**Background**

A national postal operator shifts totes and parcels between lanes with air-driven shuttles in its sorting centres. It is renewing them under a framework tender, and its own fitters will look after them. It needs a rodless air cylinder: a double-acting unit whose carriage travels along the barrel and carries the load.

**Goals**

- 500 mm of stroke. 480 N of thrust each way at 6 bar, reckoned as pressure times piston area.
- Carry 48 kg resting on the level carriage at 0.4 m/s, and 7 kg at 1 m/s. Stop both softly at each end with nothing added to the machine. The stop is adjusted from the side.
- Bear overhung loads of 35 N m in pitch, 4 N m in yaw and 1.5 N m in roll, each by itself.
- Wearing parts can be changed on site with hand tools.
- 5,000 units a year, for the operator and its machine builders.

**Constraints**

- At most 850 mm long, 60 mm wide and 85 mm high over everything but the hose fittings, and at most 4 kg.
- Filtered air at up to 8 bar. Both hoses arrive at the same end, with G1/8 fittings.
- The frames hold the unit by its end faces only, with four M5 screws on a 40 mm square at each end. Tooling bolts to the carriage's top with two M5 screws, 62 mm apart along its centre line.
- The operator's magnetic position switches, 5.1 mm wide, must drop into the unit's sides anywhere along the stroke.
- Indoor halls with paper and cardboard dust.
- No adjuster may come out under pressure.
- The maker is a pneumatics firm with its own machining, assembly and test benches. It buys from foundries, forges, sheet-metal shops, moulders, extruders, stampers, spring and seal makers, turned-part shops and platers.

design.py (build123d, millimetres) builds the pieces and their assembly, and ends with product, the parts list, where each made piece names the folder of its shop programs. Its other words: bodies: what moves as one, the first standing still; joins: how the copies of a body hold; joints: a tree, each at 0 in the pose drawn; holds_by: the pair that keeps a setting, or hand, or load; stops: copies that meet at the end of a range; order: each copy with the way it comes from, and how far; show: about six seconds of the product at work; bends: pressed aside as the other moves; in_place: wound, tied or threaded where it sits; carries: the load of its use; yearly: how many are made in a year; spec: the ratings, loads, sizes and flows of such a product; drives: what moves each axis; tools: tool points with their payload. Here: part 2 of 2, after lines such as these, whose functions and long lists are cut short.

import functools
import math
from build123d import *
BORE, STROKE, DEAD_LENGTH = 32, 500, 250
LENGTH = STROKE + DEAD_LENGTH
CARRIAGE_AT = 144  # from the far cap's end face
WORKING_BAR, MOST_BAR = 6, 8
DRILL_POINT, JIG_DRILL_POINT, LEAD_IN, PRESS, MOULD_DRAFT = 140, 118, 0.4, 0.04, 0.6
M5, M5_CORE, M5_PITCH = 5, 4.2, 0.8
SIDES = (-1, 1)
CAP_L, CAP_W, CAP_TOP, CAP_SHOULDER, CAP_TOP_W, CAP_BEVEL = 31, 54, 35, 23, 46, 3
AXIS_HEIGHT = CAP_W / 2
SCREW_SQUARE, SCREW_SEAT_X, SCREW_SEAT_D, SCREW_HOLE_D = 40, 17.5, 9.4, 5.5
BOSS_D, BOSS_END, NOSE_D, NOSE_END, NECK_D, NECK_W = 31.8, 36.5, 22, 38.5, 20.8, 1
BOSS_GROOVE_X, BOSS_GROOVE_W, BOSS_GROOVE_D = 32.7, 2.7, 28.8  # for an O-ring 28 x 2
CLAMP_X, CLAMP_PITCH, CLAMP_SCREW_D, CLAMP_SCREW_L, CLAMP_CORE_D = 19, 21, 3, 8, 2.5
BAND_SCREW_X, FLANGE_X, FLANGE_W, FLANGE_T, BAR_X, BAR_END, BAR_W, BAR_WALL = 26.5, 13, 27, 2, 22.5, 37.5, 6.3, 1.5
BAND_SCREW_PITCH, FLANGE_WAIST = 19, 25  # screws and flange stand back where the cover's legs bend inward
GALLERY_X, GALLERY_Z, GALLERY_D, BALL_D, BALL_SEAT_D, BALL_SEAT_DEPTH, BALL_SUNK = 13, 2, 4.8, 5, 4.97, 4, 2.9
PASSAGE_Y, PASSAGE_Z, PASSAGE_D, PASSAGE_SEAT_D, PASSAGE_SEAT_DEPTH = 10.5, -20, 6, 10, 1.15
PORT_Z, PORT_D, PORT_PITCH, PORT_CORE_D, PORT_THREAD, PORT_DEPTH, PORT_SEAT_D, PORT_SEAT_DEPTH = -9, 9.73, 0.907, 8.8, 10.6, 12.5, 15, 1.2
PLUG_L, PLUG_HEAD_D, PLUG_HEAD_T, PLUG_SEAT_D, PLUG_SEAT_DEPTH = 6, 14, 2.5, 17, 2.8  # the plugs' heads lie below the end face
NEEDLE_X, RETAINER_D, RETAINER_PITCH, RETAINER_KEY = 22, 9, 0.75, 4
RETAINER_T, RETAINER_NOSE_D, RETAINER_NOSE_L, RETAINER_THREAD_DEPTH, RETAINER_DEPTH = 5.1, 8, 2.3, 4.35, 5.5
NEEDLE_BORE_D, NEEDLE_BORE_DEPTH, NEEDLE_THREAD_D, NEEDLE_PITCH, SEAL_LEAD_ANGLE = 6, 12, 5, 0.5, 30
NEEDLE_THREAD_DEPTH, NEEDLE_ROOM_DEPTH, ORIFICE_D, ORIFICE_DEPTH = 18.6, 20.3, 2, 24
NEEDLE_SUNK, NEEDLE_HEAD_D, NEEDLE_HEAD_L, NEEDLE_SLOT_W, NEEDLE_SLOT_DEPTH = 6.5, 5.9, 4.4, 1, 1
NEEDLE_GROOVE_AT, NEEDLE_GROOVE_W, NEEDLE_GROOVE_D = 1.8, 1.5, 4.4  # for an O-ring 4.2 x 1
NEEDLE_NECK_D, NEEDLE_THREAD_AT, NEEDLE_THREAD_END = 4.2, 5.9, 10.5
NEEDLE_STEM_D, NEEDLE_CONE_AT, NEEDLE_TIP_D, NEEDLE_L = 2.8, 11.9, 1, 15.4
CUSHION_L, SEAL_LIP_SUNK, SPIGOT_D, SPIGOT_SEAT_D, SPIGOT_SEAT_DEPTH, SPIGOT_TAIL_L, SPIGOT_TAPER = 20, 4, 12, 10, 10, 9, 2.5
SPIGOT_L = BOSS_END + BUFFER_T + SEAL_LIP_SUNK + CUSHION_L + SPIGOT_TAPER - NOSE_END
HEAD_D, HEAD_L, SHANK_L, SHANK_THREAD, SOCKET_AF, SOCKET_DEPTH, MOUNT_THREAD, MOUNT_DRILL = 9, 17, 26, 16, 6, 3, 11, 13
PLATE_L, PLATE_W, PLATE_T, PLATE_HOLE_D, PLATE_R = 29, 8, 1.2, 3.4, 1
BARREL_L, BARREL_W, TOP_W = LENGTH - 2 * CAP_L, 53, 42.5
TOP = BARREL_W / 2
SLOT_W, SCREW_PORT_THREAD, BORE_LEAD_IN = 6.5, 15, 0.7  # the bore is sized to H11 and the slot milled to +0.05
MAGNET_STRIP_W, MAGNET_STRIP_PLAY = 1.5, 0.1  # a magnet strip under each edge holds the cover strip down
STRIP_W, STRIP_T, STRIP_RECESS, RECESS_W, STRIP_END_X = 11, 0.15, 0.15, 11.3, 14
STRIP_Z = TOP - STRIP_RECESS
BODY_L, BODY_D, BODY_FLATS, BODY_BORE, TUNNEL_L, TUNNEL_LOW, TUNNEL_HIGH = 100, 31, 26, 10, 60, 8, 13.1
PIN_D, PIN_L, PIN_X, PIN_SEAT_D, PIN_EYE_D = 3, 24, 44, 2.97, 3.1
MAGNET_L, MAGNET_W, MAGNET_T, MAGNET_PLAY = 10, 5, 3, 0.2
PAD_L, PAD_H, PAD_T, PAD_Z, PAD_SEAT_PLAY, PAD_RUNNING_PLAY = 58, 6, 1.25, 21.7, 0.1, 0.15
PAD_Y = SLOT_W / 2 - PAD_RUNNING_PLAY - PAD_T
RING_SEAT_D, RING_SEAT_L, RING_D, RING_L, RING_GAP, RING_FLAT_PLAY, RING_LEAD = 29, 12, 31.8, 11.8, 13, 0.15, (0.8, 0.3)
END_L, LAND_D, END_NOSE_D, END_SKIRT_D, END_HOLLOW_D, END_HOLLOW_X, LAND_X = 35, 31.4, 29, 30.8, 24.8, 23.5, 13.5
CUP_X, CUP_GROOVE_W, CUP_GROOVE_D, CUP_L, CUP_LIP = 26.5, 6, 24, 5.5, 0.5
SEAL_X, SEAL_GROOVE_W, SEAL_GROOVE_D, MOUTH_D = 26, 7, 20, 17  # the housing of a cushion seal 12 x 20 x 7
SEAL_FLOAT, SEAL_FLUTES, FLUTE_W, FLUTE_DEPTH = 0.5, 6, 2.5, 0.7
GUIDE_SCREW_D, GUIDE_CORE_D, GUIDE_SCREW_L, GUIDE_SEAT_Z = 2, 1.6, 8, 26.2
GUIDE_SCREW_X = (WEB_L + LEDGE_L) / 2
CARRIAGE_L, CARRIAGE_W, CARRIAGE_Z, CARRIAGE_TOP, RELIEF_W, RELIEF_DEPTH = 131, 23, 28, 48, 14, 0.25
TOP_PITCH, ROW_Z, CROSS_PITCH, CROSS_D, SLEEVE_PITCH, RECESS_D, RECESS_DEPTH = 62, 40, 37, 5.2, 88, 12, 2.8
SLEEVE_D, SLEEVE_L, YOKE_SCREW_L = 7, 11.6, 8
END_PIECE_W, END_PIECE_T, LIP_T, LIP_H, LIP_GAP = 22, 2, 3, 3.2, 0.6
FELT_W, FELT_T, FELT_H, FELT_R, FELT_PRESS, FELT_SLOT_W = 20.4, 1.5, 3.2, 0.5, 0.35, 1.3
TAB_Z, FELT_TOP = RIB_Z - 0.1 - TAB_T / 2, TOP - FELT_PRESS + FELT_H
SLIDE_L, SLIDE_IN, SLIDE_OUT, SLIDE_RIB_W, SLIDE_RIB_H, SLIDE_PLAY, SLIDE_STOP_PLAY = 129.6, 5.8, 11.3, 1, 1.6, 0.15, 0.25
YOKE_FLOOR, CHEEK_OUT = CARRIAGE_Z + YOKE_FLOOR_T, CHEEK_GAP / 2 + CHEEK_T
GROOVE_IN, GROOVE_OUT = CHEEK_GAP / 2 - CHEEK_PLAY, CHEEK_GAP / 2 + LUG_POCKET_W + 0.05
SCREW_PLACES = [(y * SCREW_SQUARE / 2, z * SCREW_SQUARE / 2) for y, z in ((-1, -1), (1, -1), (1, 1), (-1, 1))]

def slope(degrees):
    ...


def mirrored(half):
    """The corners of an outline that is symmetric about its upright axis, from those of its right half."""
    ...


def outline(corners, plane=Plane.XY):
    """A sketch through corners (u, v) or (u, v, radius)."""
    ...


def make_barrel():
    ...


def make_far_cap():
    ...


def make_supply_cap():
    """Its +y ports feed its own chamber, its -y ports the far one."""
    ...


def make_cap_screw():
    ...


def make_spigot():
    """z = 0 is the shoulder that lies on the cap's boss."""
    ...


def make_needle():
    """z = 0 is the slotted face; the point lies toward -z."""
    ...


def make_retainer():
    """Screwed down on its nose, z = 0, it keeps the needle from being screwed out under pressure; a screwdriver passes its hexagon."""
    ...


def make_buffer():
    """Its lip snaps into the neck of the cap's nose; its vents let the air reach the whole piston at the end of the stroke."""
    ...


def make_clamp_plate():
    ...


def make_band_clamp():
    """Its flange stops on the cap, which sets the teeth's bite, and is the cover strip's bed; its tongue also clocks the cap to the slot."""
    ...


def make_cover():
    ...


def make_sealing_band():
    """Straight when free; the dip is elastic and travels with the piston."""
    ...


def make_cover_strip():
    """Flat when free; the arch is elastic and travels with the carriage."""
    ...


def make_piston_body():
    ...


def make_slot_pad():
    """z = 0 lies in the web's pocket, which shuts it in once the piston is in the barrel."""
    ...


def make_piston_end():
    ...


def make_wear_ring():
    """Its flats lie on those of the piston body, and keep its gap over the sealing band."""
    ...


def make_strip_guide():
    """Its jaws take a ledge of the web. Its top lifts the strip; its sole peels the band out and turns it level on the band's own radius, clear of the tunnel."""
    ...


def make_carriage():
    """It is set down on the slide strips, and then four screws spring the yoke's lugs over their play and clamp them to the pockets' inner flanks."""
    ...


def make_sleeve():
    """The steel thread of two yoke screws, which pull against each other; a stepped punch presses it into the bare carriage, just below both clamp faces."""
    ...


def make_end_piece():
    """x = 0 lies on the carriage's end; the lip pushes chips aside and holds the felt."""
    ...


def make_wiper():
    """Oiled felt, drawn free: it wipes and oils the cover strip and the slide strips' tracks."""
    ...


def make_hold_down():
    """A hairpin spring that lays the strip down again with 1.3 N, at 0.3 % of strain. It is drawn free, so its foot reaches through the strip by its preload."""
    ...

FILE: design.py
def make_slide_strip():
    """Its rib, which bears no load, is shut in between the carriage's skirt and the yoke's cheek, and its stops hand its friction to the cheek's ends."""
    end, stop, inner = SLIDE_L / 2, BODY_L / 2 + SLIDE_STOP_PLAY, CHEEK_OUT + SLIDE_PLAY
    with BuildPart() as strip:
        with BuildSketch(Plane.XY.offset(CARRIAGE_Z)):
            with Locations((0, SLIDE_IN)):
                RectangleRounded(SLIDE_L, SLIDE_OUT - SLIDE_IN, 0.5, align=(Align.CENTER, Align.MIN))
        extrude(amount=TOP - CARRIAGE_Z)
        chamfer(strip.edges().group_by(Axis.Z)[0], 0.15)
        extrude(outline(mirrored([(stop, inner), (stop, SLIDE_IN + 0.8), (end, SLIDE_IN + 0.8, 0.5), (end, GROOVE_OUT + SLIDE_RIB_W - SLIDE_PLAY, 0.5)]),
                        Plane.XY.offset(CARRIAGE_Z)), SLIDE_RIB_H - SLIDE_STOP_PLAY)
    return strip.part


# Bought pieces
def make_u_cup():
    """Its lips point to +z and press on the bore and on the groove's floor."""
    inner, outer = CUP_GROOVE_D / 2, BORE / 2
    with BuildPart() as cup:
        revolve(outline([(inner, 0), (outer - 0.4, 0), (outer - 0.3, 2), (outer + CUP_LIP, CUP_L - 0.6), (outer - 0.1, CUP_L), (outer - 0.8, CUP_L), (outer - 1.6, 2.4),
                         (inner + 1.6, 2.4), (inner + 0.8, CUP_L), (inner + 0.1, CUP_L), (inner - 0.3, CUP_L - 0.6), (inner, 2)], Plane.XZ), Axis.Z)
    return cup.part


def make_cushion_seal():
    """While it brakes, its lip closes on the spigot and its back, z = 0, on the groove; for the return stroke it floats forward and its flutes let the air past."""
    inner, outer, lip, front = SPIGOT_D / 2, SEAL_GROOVE_D / 2, END_L - SEAL_X - SEAL_LIP_SUNK, SEAL_GROOVE_W - SEAL_FLOAT
    with BuildPart() as seal:
        revolve(outline([(inner + 1.2, 0), (outer, 0), (outer, front), (inner + 2, front),
                         (inner + 2, lip - 1.6), (inner + 0.6, lip + 0.8), (inner - 0.4, lip), (inner + 0.6, lip - 2.8)], Plane.XZ), Axis.Z)
        for radius, z in ((outer - FLUTE_DEPTH, 0), (inner + 1.5, front - FLUTE_DEPTH)):
            with Locations((0, 0, z)), PolarLocations(radius, SEAL_FLUTES):
                Box(outer - inner, FLUTE_W, front, align=(Align.MIN, Align.CENTER, Align.MIN), mode=Mode.SUBTRACT)
    return seal.part


def make_o_ring(bore, cord):
    with BuildPart() as ring:
        Torus((bore + cord) / 2, cord / 2)
    return ring.part


def make_ball():
    with BuildPart() as ball:
        Sphere(BALL_D / 2)
    return ball.part


def make_socket_screw(d, length, head_d, head_h, key, dome=False):
    with BuildPart() as screw:
        Cylinder(d / 2, length, align=(Align.CENTER, Align.CENTER, Align.MAX))
        chamfer(screw.edges().sort_by(Axis.Z)[0], 0.12 * d)
        if dome:
            with BuildSketch(Plane.XZ):
                with BuildLine():
                    Polyline((0.4 * d, head_h), (0, head_h), (0, 0), (head_d / 2, 0), (head_d / 2, 0.15 * head_h))
                    RadiusArc((head_d / 2, 0.15 * head_h), (0.4 * d, head_h), -d)
                make_face()
            revolve(axis=Axis.Z)
        else:
            Cylinder(head_d / 2, head_h, align=(Align.CENTER, Align.CENTER, Align.MIN))
            chamfer(screw.edges().sort_by(Axis.Z)[-1], 0.3)
        with BuildSketch(Plane.XY.offset(head_h)):
            RegularPolygon(key / 2, 6, major_radius=False)
        extrude(amount=-min(0.55 * d, head_h + 0.2 * d) * (0.8 if dome else 1), mode=Mode.SUBTRACT)
    return screw.part


def make_block(length, width, height):
    with BuildPart() as block:
        Box(length, width, height, align=(Align.CENTER, Align.CENTER, Align.MIN))
    return block.part


def make_round(d, length, edge):
    with BuildPart() as piece:
        Cylinder(d / 2, length, align=(Align.CENTER, Align.CENTER, Align.MIN))
        chamfer(piece.edges().filter_by(GeomType.CIRCLE), edge)
    return piece.part


FRAME = Pos(0, 0, AXIS_HEIGHT)
CAPS = [FRAME, FRAME * Pos(LENGTH, 0, 0) * Rot(0, 0, 180)]
SLIDER = FRAME * Pos(CARRIAGE_AT, 0, 0)
HALVES = [SLIDER * Rot(0, 0, 180), SLIDER]
ENDS = [half * Pos(BODY_L / 2, 0, 0) for half in HALVES]
TO_X, TO_MINUS_X, TO_MINUS_Y = Rot(0, 90, 0), Rot(0, -90, 0), Rot(90, 0, 0)

if __name__ == "__main__":
    cap_screw, spigot, needle, retainer, buffer = make_cap_screw(), make_spigot(), make_needle(), make_retainer(), make_buffer()
    plate, cover, piston_end, wear_ring, sleeve = make_clamp_plate(), make_cover(), make_piston_end(), make_wear_ring(), make_sleeve()
    end_piece, hold_down, slide_strip, u_cup, cushion_seal = make_end_piece(), make_hold_down(), make_slide_strip(), make_u_cup(), make_cushion_seal()
    boss_ring, needle_ring, passage_ring, ball = make_o_ring(28, 2), make_o_ring(4.2, 1), make_o_ring(7, 1.5), make_ball()
    clamp_screw, guide_screw = make_socket_screw(CLAMP_SCREW_D, CLAMP_SCREW_L, 5.5, 3, 2.5), make_socket_screw(GUIDE_SCREW_D, GUIDE_SCREW_L, 3.8, 2, 1.5)
    plug, yoke_screw = make_socket_screw(PORT_D, PLUG_L, PLUG_HEAD_D, PLUG_HEAD_T, 5), make_socket_screw(M5, YOKE_SCREW_L, 9.5, 2.75, 3, dome=True)
    pin, magnet, magnet_strip = make_round(PIN_D, PIN_L, 0.3), make_block(MAGNET_L, MAGNET_W, MAGNET_T), make_block(BARREL_L - 1, MAGNET_STRIP_W, MAGNET_STRIP_W)
    band_clamp, guide, slot_pad, wiper = make_band_clamp(), make_strip_guide(), make_slot_pad(), make_wiper()
    at_needle = [cap * Pos(NEEDLE_X, -CAP_W / 2, 0) * TO_MINUS_Y for cap in CAPS]
    at_plug = [CAPS[1] * Pos(PLUG_SEAT_DEPTH, s * PASSAGE_Y, PORT_Z) * TO_MINUS_X for s in SIDES]
    at_ball = [*(cap * Pos(GALLERY_X, CAP_W / 2 - BALL_SUNK, GALLERY_Z) for cap in CAPS),
               *(cap * Pos(GALLERY_X, s * PASSAGE_Y, BALL_SUNK - CAP_W / 2) for cap, s in ((CAPS[0], 1), (CAPS[1], 1), (CAPS[1], -1)))]
    assembly = Compound(children=[
        FRAME * Pos(LENGTH / 2, 0, 0) * make_barrel(),  # Barrel-1
        *[FRAME * Pos(LENGTH / 2, s * (RECESS_W - MAGNET_STRIP_W - MAGNET_STRIP_PLAY) / 2, STRIP_Z - MAGNET_STRIP_W) * magnet_strip for s in SIDES],  # Magnet strip
        CAPS[0] * make_far_cap(),  # Far cap-1
        CAPS[1] * make_supply_cap(),  # Supply cap-1
        *[cap * Pos(SCREW_SEAT_X, y, z) * TO_MINUS_X * cap_screw for cap in CAPS for y, z in SCREW_PLACES],  # Cap screw
        *[cap * cover for cap in CAPS],  # Clamp cover
        *[cap * Pos(NOSE_END, 0, 0) * TO_X * spigot for cap in CAPS],  # Cushion spigot
        *[cap * Pos(BOSS_END, 0, 0) * TO_X * buffer for cap in CAPS],  # Buffer
        *[cap * Pos(BOSS_GROOVE_X + BOSS_GROOVE_W / 2, 0, 0) * TO_X * boss_ring for cap in CAPS],  # Boss O-ring
        *[cap * Pos(CAP_L - PASSAGE_SEAT_DEPTH / 2, s * PASSAGE_Y, PASSAGE_Z) * TO_X * passage_ring for cap, s in zip(CAPS, (1, -1))],  # Passage O-ring
        *[at * Pos(0, 0, -NEEDLE_SUNK) * needle for at in at_needle],  # Cushion needle
        *[at * Pos(0, 0, -NEEDLE_SUNK - NEEDLE_GROOVE_AT - NEEDLE_GROOVE_W / 2) * needle_ring for at in at_needle],  # Needle O-ring
        *[at * Pos(0, 0, -RETAINER_DEPTH) * retainer for at in at_needle],  # Needle retainer
        *[at * ball for at in at_ball],  # Ball plug
        *[at * plug for at in at_plug],  # Port plug
        FRAME * make_sealing_band(),  # Sealing band-1
        FRAME * make_cover_strip(),  # Cover strip-1
        *[cap * band_clamp for cap in CAPS],  # Band clamp
        *[cap * Pos(CLAMP_X, 0, STRIP_Z + STRIP_T) * plate for cap in CAPS],  # Clamp plate
        *[cap * Pos(BAND_SCREW_X, s * BAND_SCREW_PITCH / 2, STRIP_Z) * clamp_screw for cap in CAPS for s in SIDES],  # Band screw
        *[cap * Pos(CLAMP_X, s * CLAMP_PITCH / 2, STRIP_Z + STRIP_T + PLATE_T) * clamp_screw for cap in CAPS for s in SIDES],  # Strip screw
        SLIDER * make_piston_body(),  # Piston body-1
        *[end * piston_end for end in ENDS],  # Piston end
        *[half * Pos(PIN_X, PIN_L / 2, 0) * TO_MINUS_Y * pin for half in HALVES],  # Piston pin
        *[SLIDER * Rot(-90 * s, 0, 0) * Pos(0, 0, BODY_FLATS / 2 - MAGNET_T) * magnet for s in (1, -1)],  # Magnet
        *[half * Pos(0, -PAD_Y, PAD_Z) * TO_MINUS_Y * slot_pad for half in HALVES],  # Slot pad
        *[end * Pos(-RING_SEAT_L / 2, 0, 0) * TO_X * Rot(0, 0, 180) * wear_ring for end in ENDS],  # Wear ring
        *[end * Pos(CUP_X, 0, 0) * TO_X * u_cup for end in ENDS],  # U-cup
        *[end * Pos(SEAL_X, 0, 0) * TO_X * cushion_seal for end in ENDS],  # Cushion seal
        *[half * guide for half in HALVES],  # Strip guide
        *[half * Pos(GUIDE_SCREW_X, 0, GUIDE_SEAT_Z) * guide_screw for half in HALVES],  # Guide screw
        SLIDER * make_carriage(),  # Carriage-1
        *[SLIDER * Pos(s * SLEEVE_PITCH / 2, 0, ROW_Z) * TO_MINUS_Y * sleeve for s in SIDES],  # Cross sleeve
        *[half * Pos(s * SLEEVE_PITCH / 2, -CHEEK_OUT, ROW_Z) * TO_MINUS_Y * yoke_screw for half in HALVES for s in SIDES],  # Yoke screw
        *[half * Pos(CARRIAGE_L / 2, 0, 0) * end_piece for half in HALVES],  # Carriage end piece
        *[half * Pos((CARRIAGE_L + LIP_T - FELT_T) / 2, 0, FELT_TOP - FELT_H / 2) * TO_X * wiper for half in HALVES],  # Wiper
        *[half * hold_down for half in HALVES],  # Strip hold-down
        *[half * slide_strip for half in HALVES],  # Slide strip
    ])


def both(name):
    return [f"{name}-1", f"{name}-2"]


def made(folder, material, finish, **more):
    return {"folder": folder, "material": material, "finish": finish, **more}


def thread(male, d, pitch, start, end):
    return {"male": male, "d": d, "pitch": pitch, "from": list(start), "to": list(end)}


def put(copies, way, travel):
    return {"put": [copies] if isinstance(copies, str) else copies, "from": list(way), "travel": travel}


def cap_steps(n, cap, out, balls):
    """A cap is fitted out on the bench; out is the way its end face looks along x."""
    inward, needle_side = (-out, 0, 0), (0, out, 0)
    return [{"put": [cap]}, put(f"Ball plug-{n}", (0, -out, 0), 10), put(balls, (0, 0, -1), 10), put(f"Cushion spigot-{n}", inward, 15),
            {"group": f"cushion screw {n}", "steps": [{"put": [f"Cushion needle-{n}"]}, put(f"Needle O-ring-{n}", needle_side, 8)]},
            put(f"@cushion screw {n}", needle_side, 25), put(f"Needle retainer-{n}", needle_side, 6),
            put(f"Boss O-ring-{n}", inward, 40), put(f"Buffer-{n}", inward, 35), put(f"Passage O-ring-{n}", inward, 5)]


def piston_end_steps(n, out):
    way, flank = (out, 0, 0), (0, -out, 0)
    return [put(f"Strip guide-{n}", way, 25), put(f"Guide screw-{n}", (0, 0, 1), 30), put(f"Piston end-{n}", way, 15), put(f"Piston pin-{n}", (0, -1, 0), 30),
            put(f"Magnet-{n}", flank, 6), put(f"Slot pad-{n}", flank, 15), put(f"Wear ring-{n}", way, 50), put(f"U-cup-{n}", way, 15), put(f"Cushion seal-{n}", way, 12)]


def end_piece_steps(n, out):
    return [{"group": f"end piece {n}", "steps": [{"put": [f"Carriage end piece-{n}"]}, put(f"Wiper-{n}", (0, 0, -1), 5)]}, put(f"@end piece {n}", (out, 0, 0), 15)]


def thrust(bar):
    return round(math.pi * BORE ** 2 / 4 * bar / 10)


TOOL_POINT = [CARRIAGE_AT, 0, AXIS_HEIGHT + CARRIAGE_TOP]
RANGE = [DEAD_LENGTH / 2 - CARRIAGE_AT, DEAD_LENGTH / 2 + STROKE - CARRIAGE_AT]
SEAT_EDGE = NEEDLE_ROOM_DEPTH + (NEEDLE_THREAD_D - NEEDLE_PITCH - ORIFICE_D) / 2 * slope(90 - DRILL_POINT / 2)
CONE_AT_SEAT = NEEDLE_CONE_AT + (NEEDLE_L - NEEDLE_CONE_AT) * (NEEDLE_STEM_D - ORIFICE_D) / (NEEDLE_STEM_D - NEEDLE_TIP_D)
NEEDLE_OPEN, NEEDLE_SHUT = (round(360 * (depth - NEEDLE_SUNK) / NEEDLE_PITCH) for depth in (RETAINER_DEPTH, SEAT_EDGE - CONE_AT_SEAT))
NEEDLE_THREADS = [thread(False, d, pitch, (NEEDLE_X, start - CAP_W / 2, 0), (NEEDLE_X, end - CAP_W / 2, 0)) for d, pitch, start, end in (
    (NEEDLE_THREAD_D, NEEDLE_PITCH, NEEDLE_BORE_DEPTH, NEEDLE_THREAD_DEPTH), (RETAINER_D, RETAINER_PITCH, 0, RETAINER_THREAD_DEPTH))]
MOVING = ["Piston body-1", "Carriage-1", *(f"Yoke screw-{n}" for n in range(1, 5)), *(copy for name in (
    "Piston end", "Piston pin", "Magnet", "Slot pad", "Wear ring", "U-cup", "Cushion seal", "Strip guide", "Guide screw", "Cross sleeve", "Carriage end piece", "Wiper",
    "Strip hold-down", "Slide strip") for copy in both(name))]
CAP_NAMES = ["Far cap-1", "Supply cap-1"]
UP, LEFT, RIGHT = (0, 0, 1), (-1, 0, 0), (1, 0, 0)

# Supply: filtered air at 2 to 8 bar from a valve outside the unit, which also dumps it for an emergency stop. There are no cables.
# Near port of the supply cap: riser, gallery, spigot, right chamber. Far port: riser, barrel passage, far cap, left chamber.
product = {
    "name": "Rodless air cylinder 32 x 500",
    "yearly": 5000,
    "pieces": {
        "Barrel": made("barrel", "aluminium 6063-T6", "aluminium", threads=[
            thread(False, M5, M5_PITCH, (s * BARREL_L / 2, y, z), (s * (BARREL_L / 2 - SCREW_PORT_THREAD), y, z)) for s in SIDES for y, z in SCREW_PLACES]),
        "Far cap": made("far_cap", "aluminium A356", "#b4b6b8 paint", threads=NEEDLE_THREADS),
        "Supply cap": made("supply_cap", "aluminium A356", "#b4b6b8 paint", threads=NEEDLE_THREADS),
        "Cap screw": made("cap_screw", "bolt steel 23MnB4", "zinc steel", threads=[thread(True, M5, M5_PITCH, (0, 0, SHANK_THREAD - SHANK_L), (0, 0, -SHANK_L))]),
        "Clamp cover": made("clamp_cover", "PA6", "#1273c8 plastic"),
        "Cushion spigot": made("cushion_spigot", "aluminium 6061-T6", "aluminium"),
        "Buffer": made("buffer", "TPU", "#c8a040 plastic"),
        "Cushion needle": made("cushion_needle", "brass C360", "nickel", threads=[
            thread(True, NEEDLE_THREAD_D, NEEDLE_PITCH, (0, 0, -NEEDLE_THREAD_AT), (0, 0, -NEEDLE_THREAD_END))]),
        "Needle retainer": made("needle_retainer", "brass C360", "nickel", threads=[thread(True, RETAINER_D, RETAINER_PITCH, (0, 0, RETAINER_NOSE_L), (0, 0, RETAINER_T))]),
        # Band and strip are made straight and get their drawn shape only once fitted; they are bent elastically and take no permanent set
        # The band is of 60 Shore D, E about 200 MPa: 8 bar lifts it 0.13 into the slot, against the U-cups' 0.5 of lip
        "Sealing band": made("sealing_band", "TPU", "#2a7f86 plastic", set=True),
        # The strip is sold hardened and tempered, and is magnetic. It is laid without tension; what heat adds to its length goes into its arch
        "Cover strip": made("cover_strip", "stainless steel 420", "stainless steel", flexible=True, set=True),
        "Band clamp": made("band_clamp", "zinc", "zinc"),
        "Clamp plate": made("clamp_plate", "stainless spring steel 301", "stainless steel"),
        "Piston body": made("piston_body", "aluminium 6061-T6", "aluminium"),
        "Piston end": made("piston_end", "acetal (POM)", "white plastic"),
        "Strip guide": made("strip_guide", "acetal (POM)", "white plastic"),
        "Carriage": made("carriage", "aluminium 6063-T6", "aluminium"),
        "Cross sleeve": made("cross_sleeve", "stainless steel 303", "stainless steel"),
        "Carriage end piece": made("carriage_end_piece", "acetal (POM)", "black plastic"),
        "Strip hold-down": made("strip_hold_down", "acetal (POM)", "black plastic", flexible=True),
        "Wiper": made("wiper", "felt", "black felt"),
        # The three bearings are greased, and of the sliding grade of acetal with 20 % PTFE
        "Slide strip": made("slide_strip", "acetal (POM)", "black plastic"),
        "Slot pad": made("slot_pad", "acetal (POM)", "dark grey plastic"),
        "Wear ring": made("wear_ring", "acetal (POM)", "dark grey plastic", flexible=True),
        "U-cup": {"bought": "pneumatic piston U-cup seal 32 x 24 x 5.5, 16 bar", "material": "TPU", "finish": "black rubber", "grams": 1.5},
        "Cushion seal": {"bought": "pneumatic cushion seal 12 x 20 x 7, floating one-way type, 16 bar", "material": "TPU", "finish": "black rubber", "grams": 1},
        "Boss O-ring": {"bought": "ORING 28x2", "material": "rubber NBR"},
        "Passage O-ring": {"bought": "ORING 7x1.5", "material": "rubber NBR"},
        "Needle O-ring": {"bought": "ORING 4.2x1", "material": "rubber NBR"},
        "Ball plug": {"bought": "BALL 5"},
        "Port plug": {"bought": "blanking plug G1/8, hexagon socket, with NBR sealing ring in its head", "material": "steel", "finish": "zinc steel", "grams": 5,
                      "threads": [thread(True, PORT_D, PORT_PITCH, (0, 0, 0), (0, 0, -PLUG_L))]},
        # Retainers and all screws go in with medium threadlocker; at 4 N m the yoke screws hold 3 kN by friction
        "Yoke screw": {"bought": "ISO7380 M5x8", "finish": "zinc steel"},
        "Band screw": {"bought": "ISO4762 M3x8"},
        "Strip screw": {"bought": "ISO4762 M3x8"},
        "Guide screw": {"bought": "ISO4762 M2x8"},
        "Piston pin": {"bought": "ISO2338 3x24"},
        # Both magnets lie along the barrel with north toward the supply cap, so that a switch gives one signal, centred on the piston
        "Magnet": {"bought": "neodymium block magnet 10 x 5 x 3, magnetised along its length", "material": "steel", "finish": "nickel", "grams": 1.1},
        "Magnet strip": {"bought": "flexible ferrite magnet strip 1.5 x 1.5, cut to length", "material": "rubber NBR", "finish": "black rubber", "grams": 5.6},
    },
    "bodies": {"barrel": ["Barrel-1"], "carriage": MOVING, **{f"needle {n}": [f"Cushion needle-{n}", f"Needle O-ring-{n}"] for n in (1, 2)}},
    "joins": [
        *([f"{name}-{n}", cap, how] for n, cap in enumerate(CAP_NAMES, 1)
          for name, how in (("Cushion spigot", "press"), ("Buffer", "snap"), ("Clamp cover", "snap"))),
        *([f"Ball plug-{n}", CAP_NAMES[k], "press"] for n, k in enumerate((0, 1, 0, 1, 1), 1)),
        *([copy, into, how] for name, into, how in (
            ("Piston pin", "Piston body-1", "press"), ("Magnet", "Piston body-1", "glue"), ("Magnet strip", "Barrel-1", "glue"), ("Cross sleeve", "Carriage-1", "press"),
            ("Strip hold-down", "Carriage-1", "press"), ("Carriage end piece", "Carriage-1", "snap")) for copy in both(name))],
    "joints": [{"name": "stroke", "type": "slide", "on": "barrel", "moves": "carriage", "at": [CARRIAGE_AT, 0, AXIS_HEIGHT], "axis": [1, 0, 0], "range": RANGE},
               *({"name": f"cushion {n}", "type": "screw", "on": "barrel", "moves": f"needle {n}", "at": [x, 0, AXIS_HEIGHT], "axis": [0, inward, 0],
                  "pitch": NEEDLE_PITCH, "range": [NEEDLE_OPEN, NEEDLE_SHUT], "holds_by": [f"Needle O-ring-{n}", CAP_NAMES[n - 1]]}
                 for n, x, inward in ((1, NEEDLE_X, 1), (2, LENGTH - NEEDLE_X, -1)))],
    "stops": [{"joint": "stroke", "at": end, "between": [f"Piston end-{n}", f"Buffer-{n}"]} for n, end in enumerate(RANGE, 1)]
             + [{"joint": f"cushion {n}", "at": at, "between": [f"Cushion needle-{n}", copy]} for n in (1, 2)
                for at, copy in ((NEEDLE_OPEN, f"Needle retainer-{n}"), (NEEDLE_SHUT, CAP_NAMES[n - 1]))],
    # The band's dip and the strip's arch travel with the piston; they are drawn at one place of the stroke
    "bends": [*(["Sealing band-1", copy] for copy in ("Piston body-1", *both("Strip guide"), *both("Piston end"), *both("U-cup"))),
              *(["Cover strip-1", copy] for copy in ("Piston body-1", *both("Strip guide"), *both("Strip hold-down"), *both("Carriage end piece"), *both("Wiper")))],
    # Thrust is pressure times area, as such cylinders are rated; seals and bands take 10 to 20 % of it
    "drives": [{"joint": "stroke", "by": ["Barrel-1", "Piston body-1"], "rated": thrust(WORKING_BAR), "peak": thrust(MOST_BAR), "speed": 1000, "brake": False}],
    # The payload rests on a level cylinder; upright, it lifts about half as much. At 6 bar each air cushion is rated for 4 J: the exhaust is throttled
    # to 0.4 m/s for 48 kg, 0.6 m/s for 20 kg and 1 m/s for 7 kg; more than that needs shock absorbers on the machine
    "tools": [{"on": "Carriage-1", "at": TOOL_POINT, "payload_kg": 48}],
    "carries": [{"on": ["Carriage-1"], "newtons": 480}],
    "order": [
        {"put": ["Barrel-1"]}, put(both("Magnet strip"), UP, 5),
        {"group": "piston", "steps": [{"put": ["Piston body-1"]}, *piston_end_steps(1, -1), *piston_end_steps(2, 1), {"put": ["Sealing band-1"], "in_place": "threaded"}]},
        put("@piston", LEFT, LENGTH),
        {"group": "far cap", "steps": cap_steps(1, "Far cap-1", -1, ["Ball plug-3"])},
        put("@far cap", LEFT, 75), put([f"Cap screw-{n}" for n in range(1, 5)], LEFT, 50),
        {"group": "supply cap", "steps": [*cap_steps(2, "Supply cap-1", 1, ["Ball plug-4", "Ball plug-5"]), put(both("Port plug"), RIGHT, 15)]},
        put("@supply cap", RIGHT, 75), put([f"Cap screw-{n}" for n in range(5, 9)], RIGHT, 50),
        put(both("Band clamp"), UP, 20), put([f"Band screw-{n}" for n in range(1, 5)], UP, 20), put("Cover strip-1", UP, 25),
        put("Slide strip-1", (0, -1, 0), 25), put("Slide strip-2", (0, 1, 0), 25),
        {"group": "carriage", "steps": [{"put": ["Carriage-1"]}, put(both("Cross sleeve"), (0, -1, 0), 20), put(both("Strip hold-down"), (0, 0, -1), 15)]},
        put("@carriage", UP, 25), put(both("Yoke screw"), (0, 1, 0), 15), put(["Yoke screw-3", "Yoke screw-4"], (0, -1, 0), 15),
        *end_piece_steps(1, -1), *end_piece_steps(2, 1),
        put(both("Clamp plate"), UP, 12), put([f"Strip screw-{n}" for n in range(1, 5)], UP, 20), put(both("Clamp cover"), UP, 25)],
    "show": [{"move": {"stroke": RANGE[1]}, "seconds": 1.5}, {"move": {"stroke": RANGE[0]}, "seconds": 1.5},
             {"move": {"stroke": RANGE[1]}, "seconds": 1.5}, {"move": {"stroke": 0}, "seconds": 1.5}],
    "spec": {
        "grams": 1550 + 4 * STROKE, "size": [LENGTH, CAP_W, AXIS_HEIGHT + CARRIAGE_TOP],
        "mates": [["Supply cap-1", "G1/8"], ["Carriage-1", "M5"], ["Cap screw-1", "M5"]],
        "loads": [{"in": "Barrel-1", "bar": MOST_BAR}, {"on": "Carriage-1", "newtons": 480, "way": [0, 0, -1], "at": TOOL_POINT},
                  {"on": "Carriage-1", "newtons": thrust(MOST_BAR), "way": [-1, 0, 0], "at": [CARRIAGE_AT, 0, AXIS_HEIGHT + ROW_Z]}],
        "flows": [{"of": "air", "bar": WORKING_BAR, "in": [LENGTH - GALLERY_X, s * (CAP_W / 2 - 4), AXIS_HEIGHT + PORT_Z], "out": [x, 0, AXIS_HEIGHT], "bore": 4}
                  for s, x in ((-1, LENGTH - NOSE_END - SPIGOT_L + 2), (1, NOSE_END + SPIGOT_L - 2))]},
}
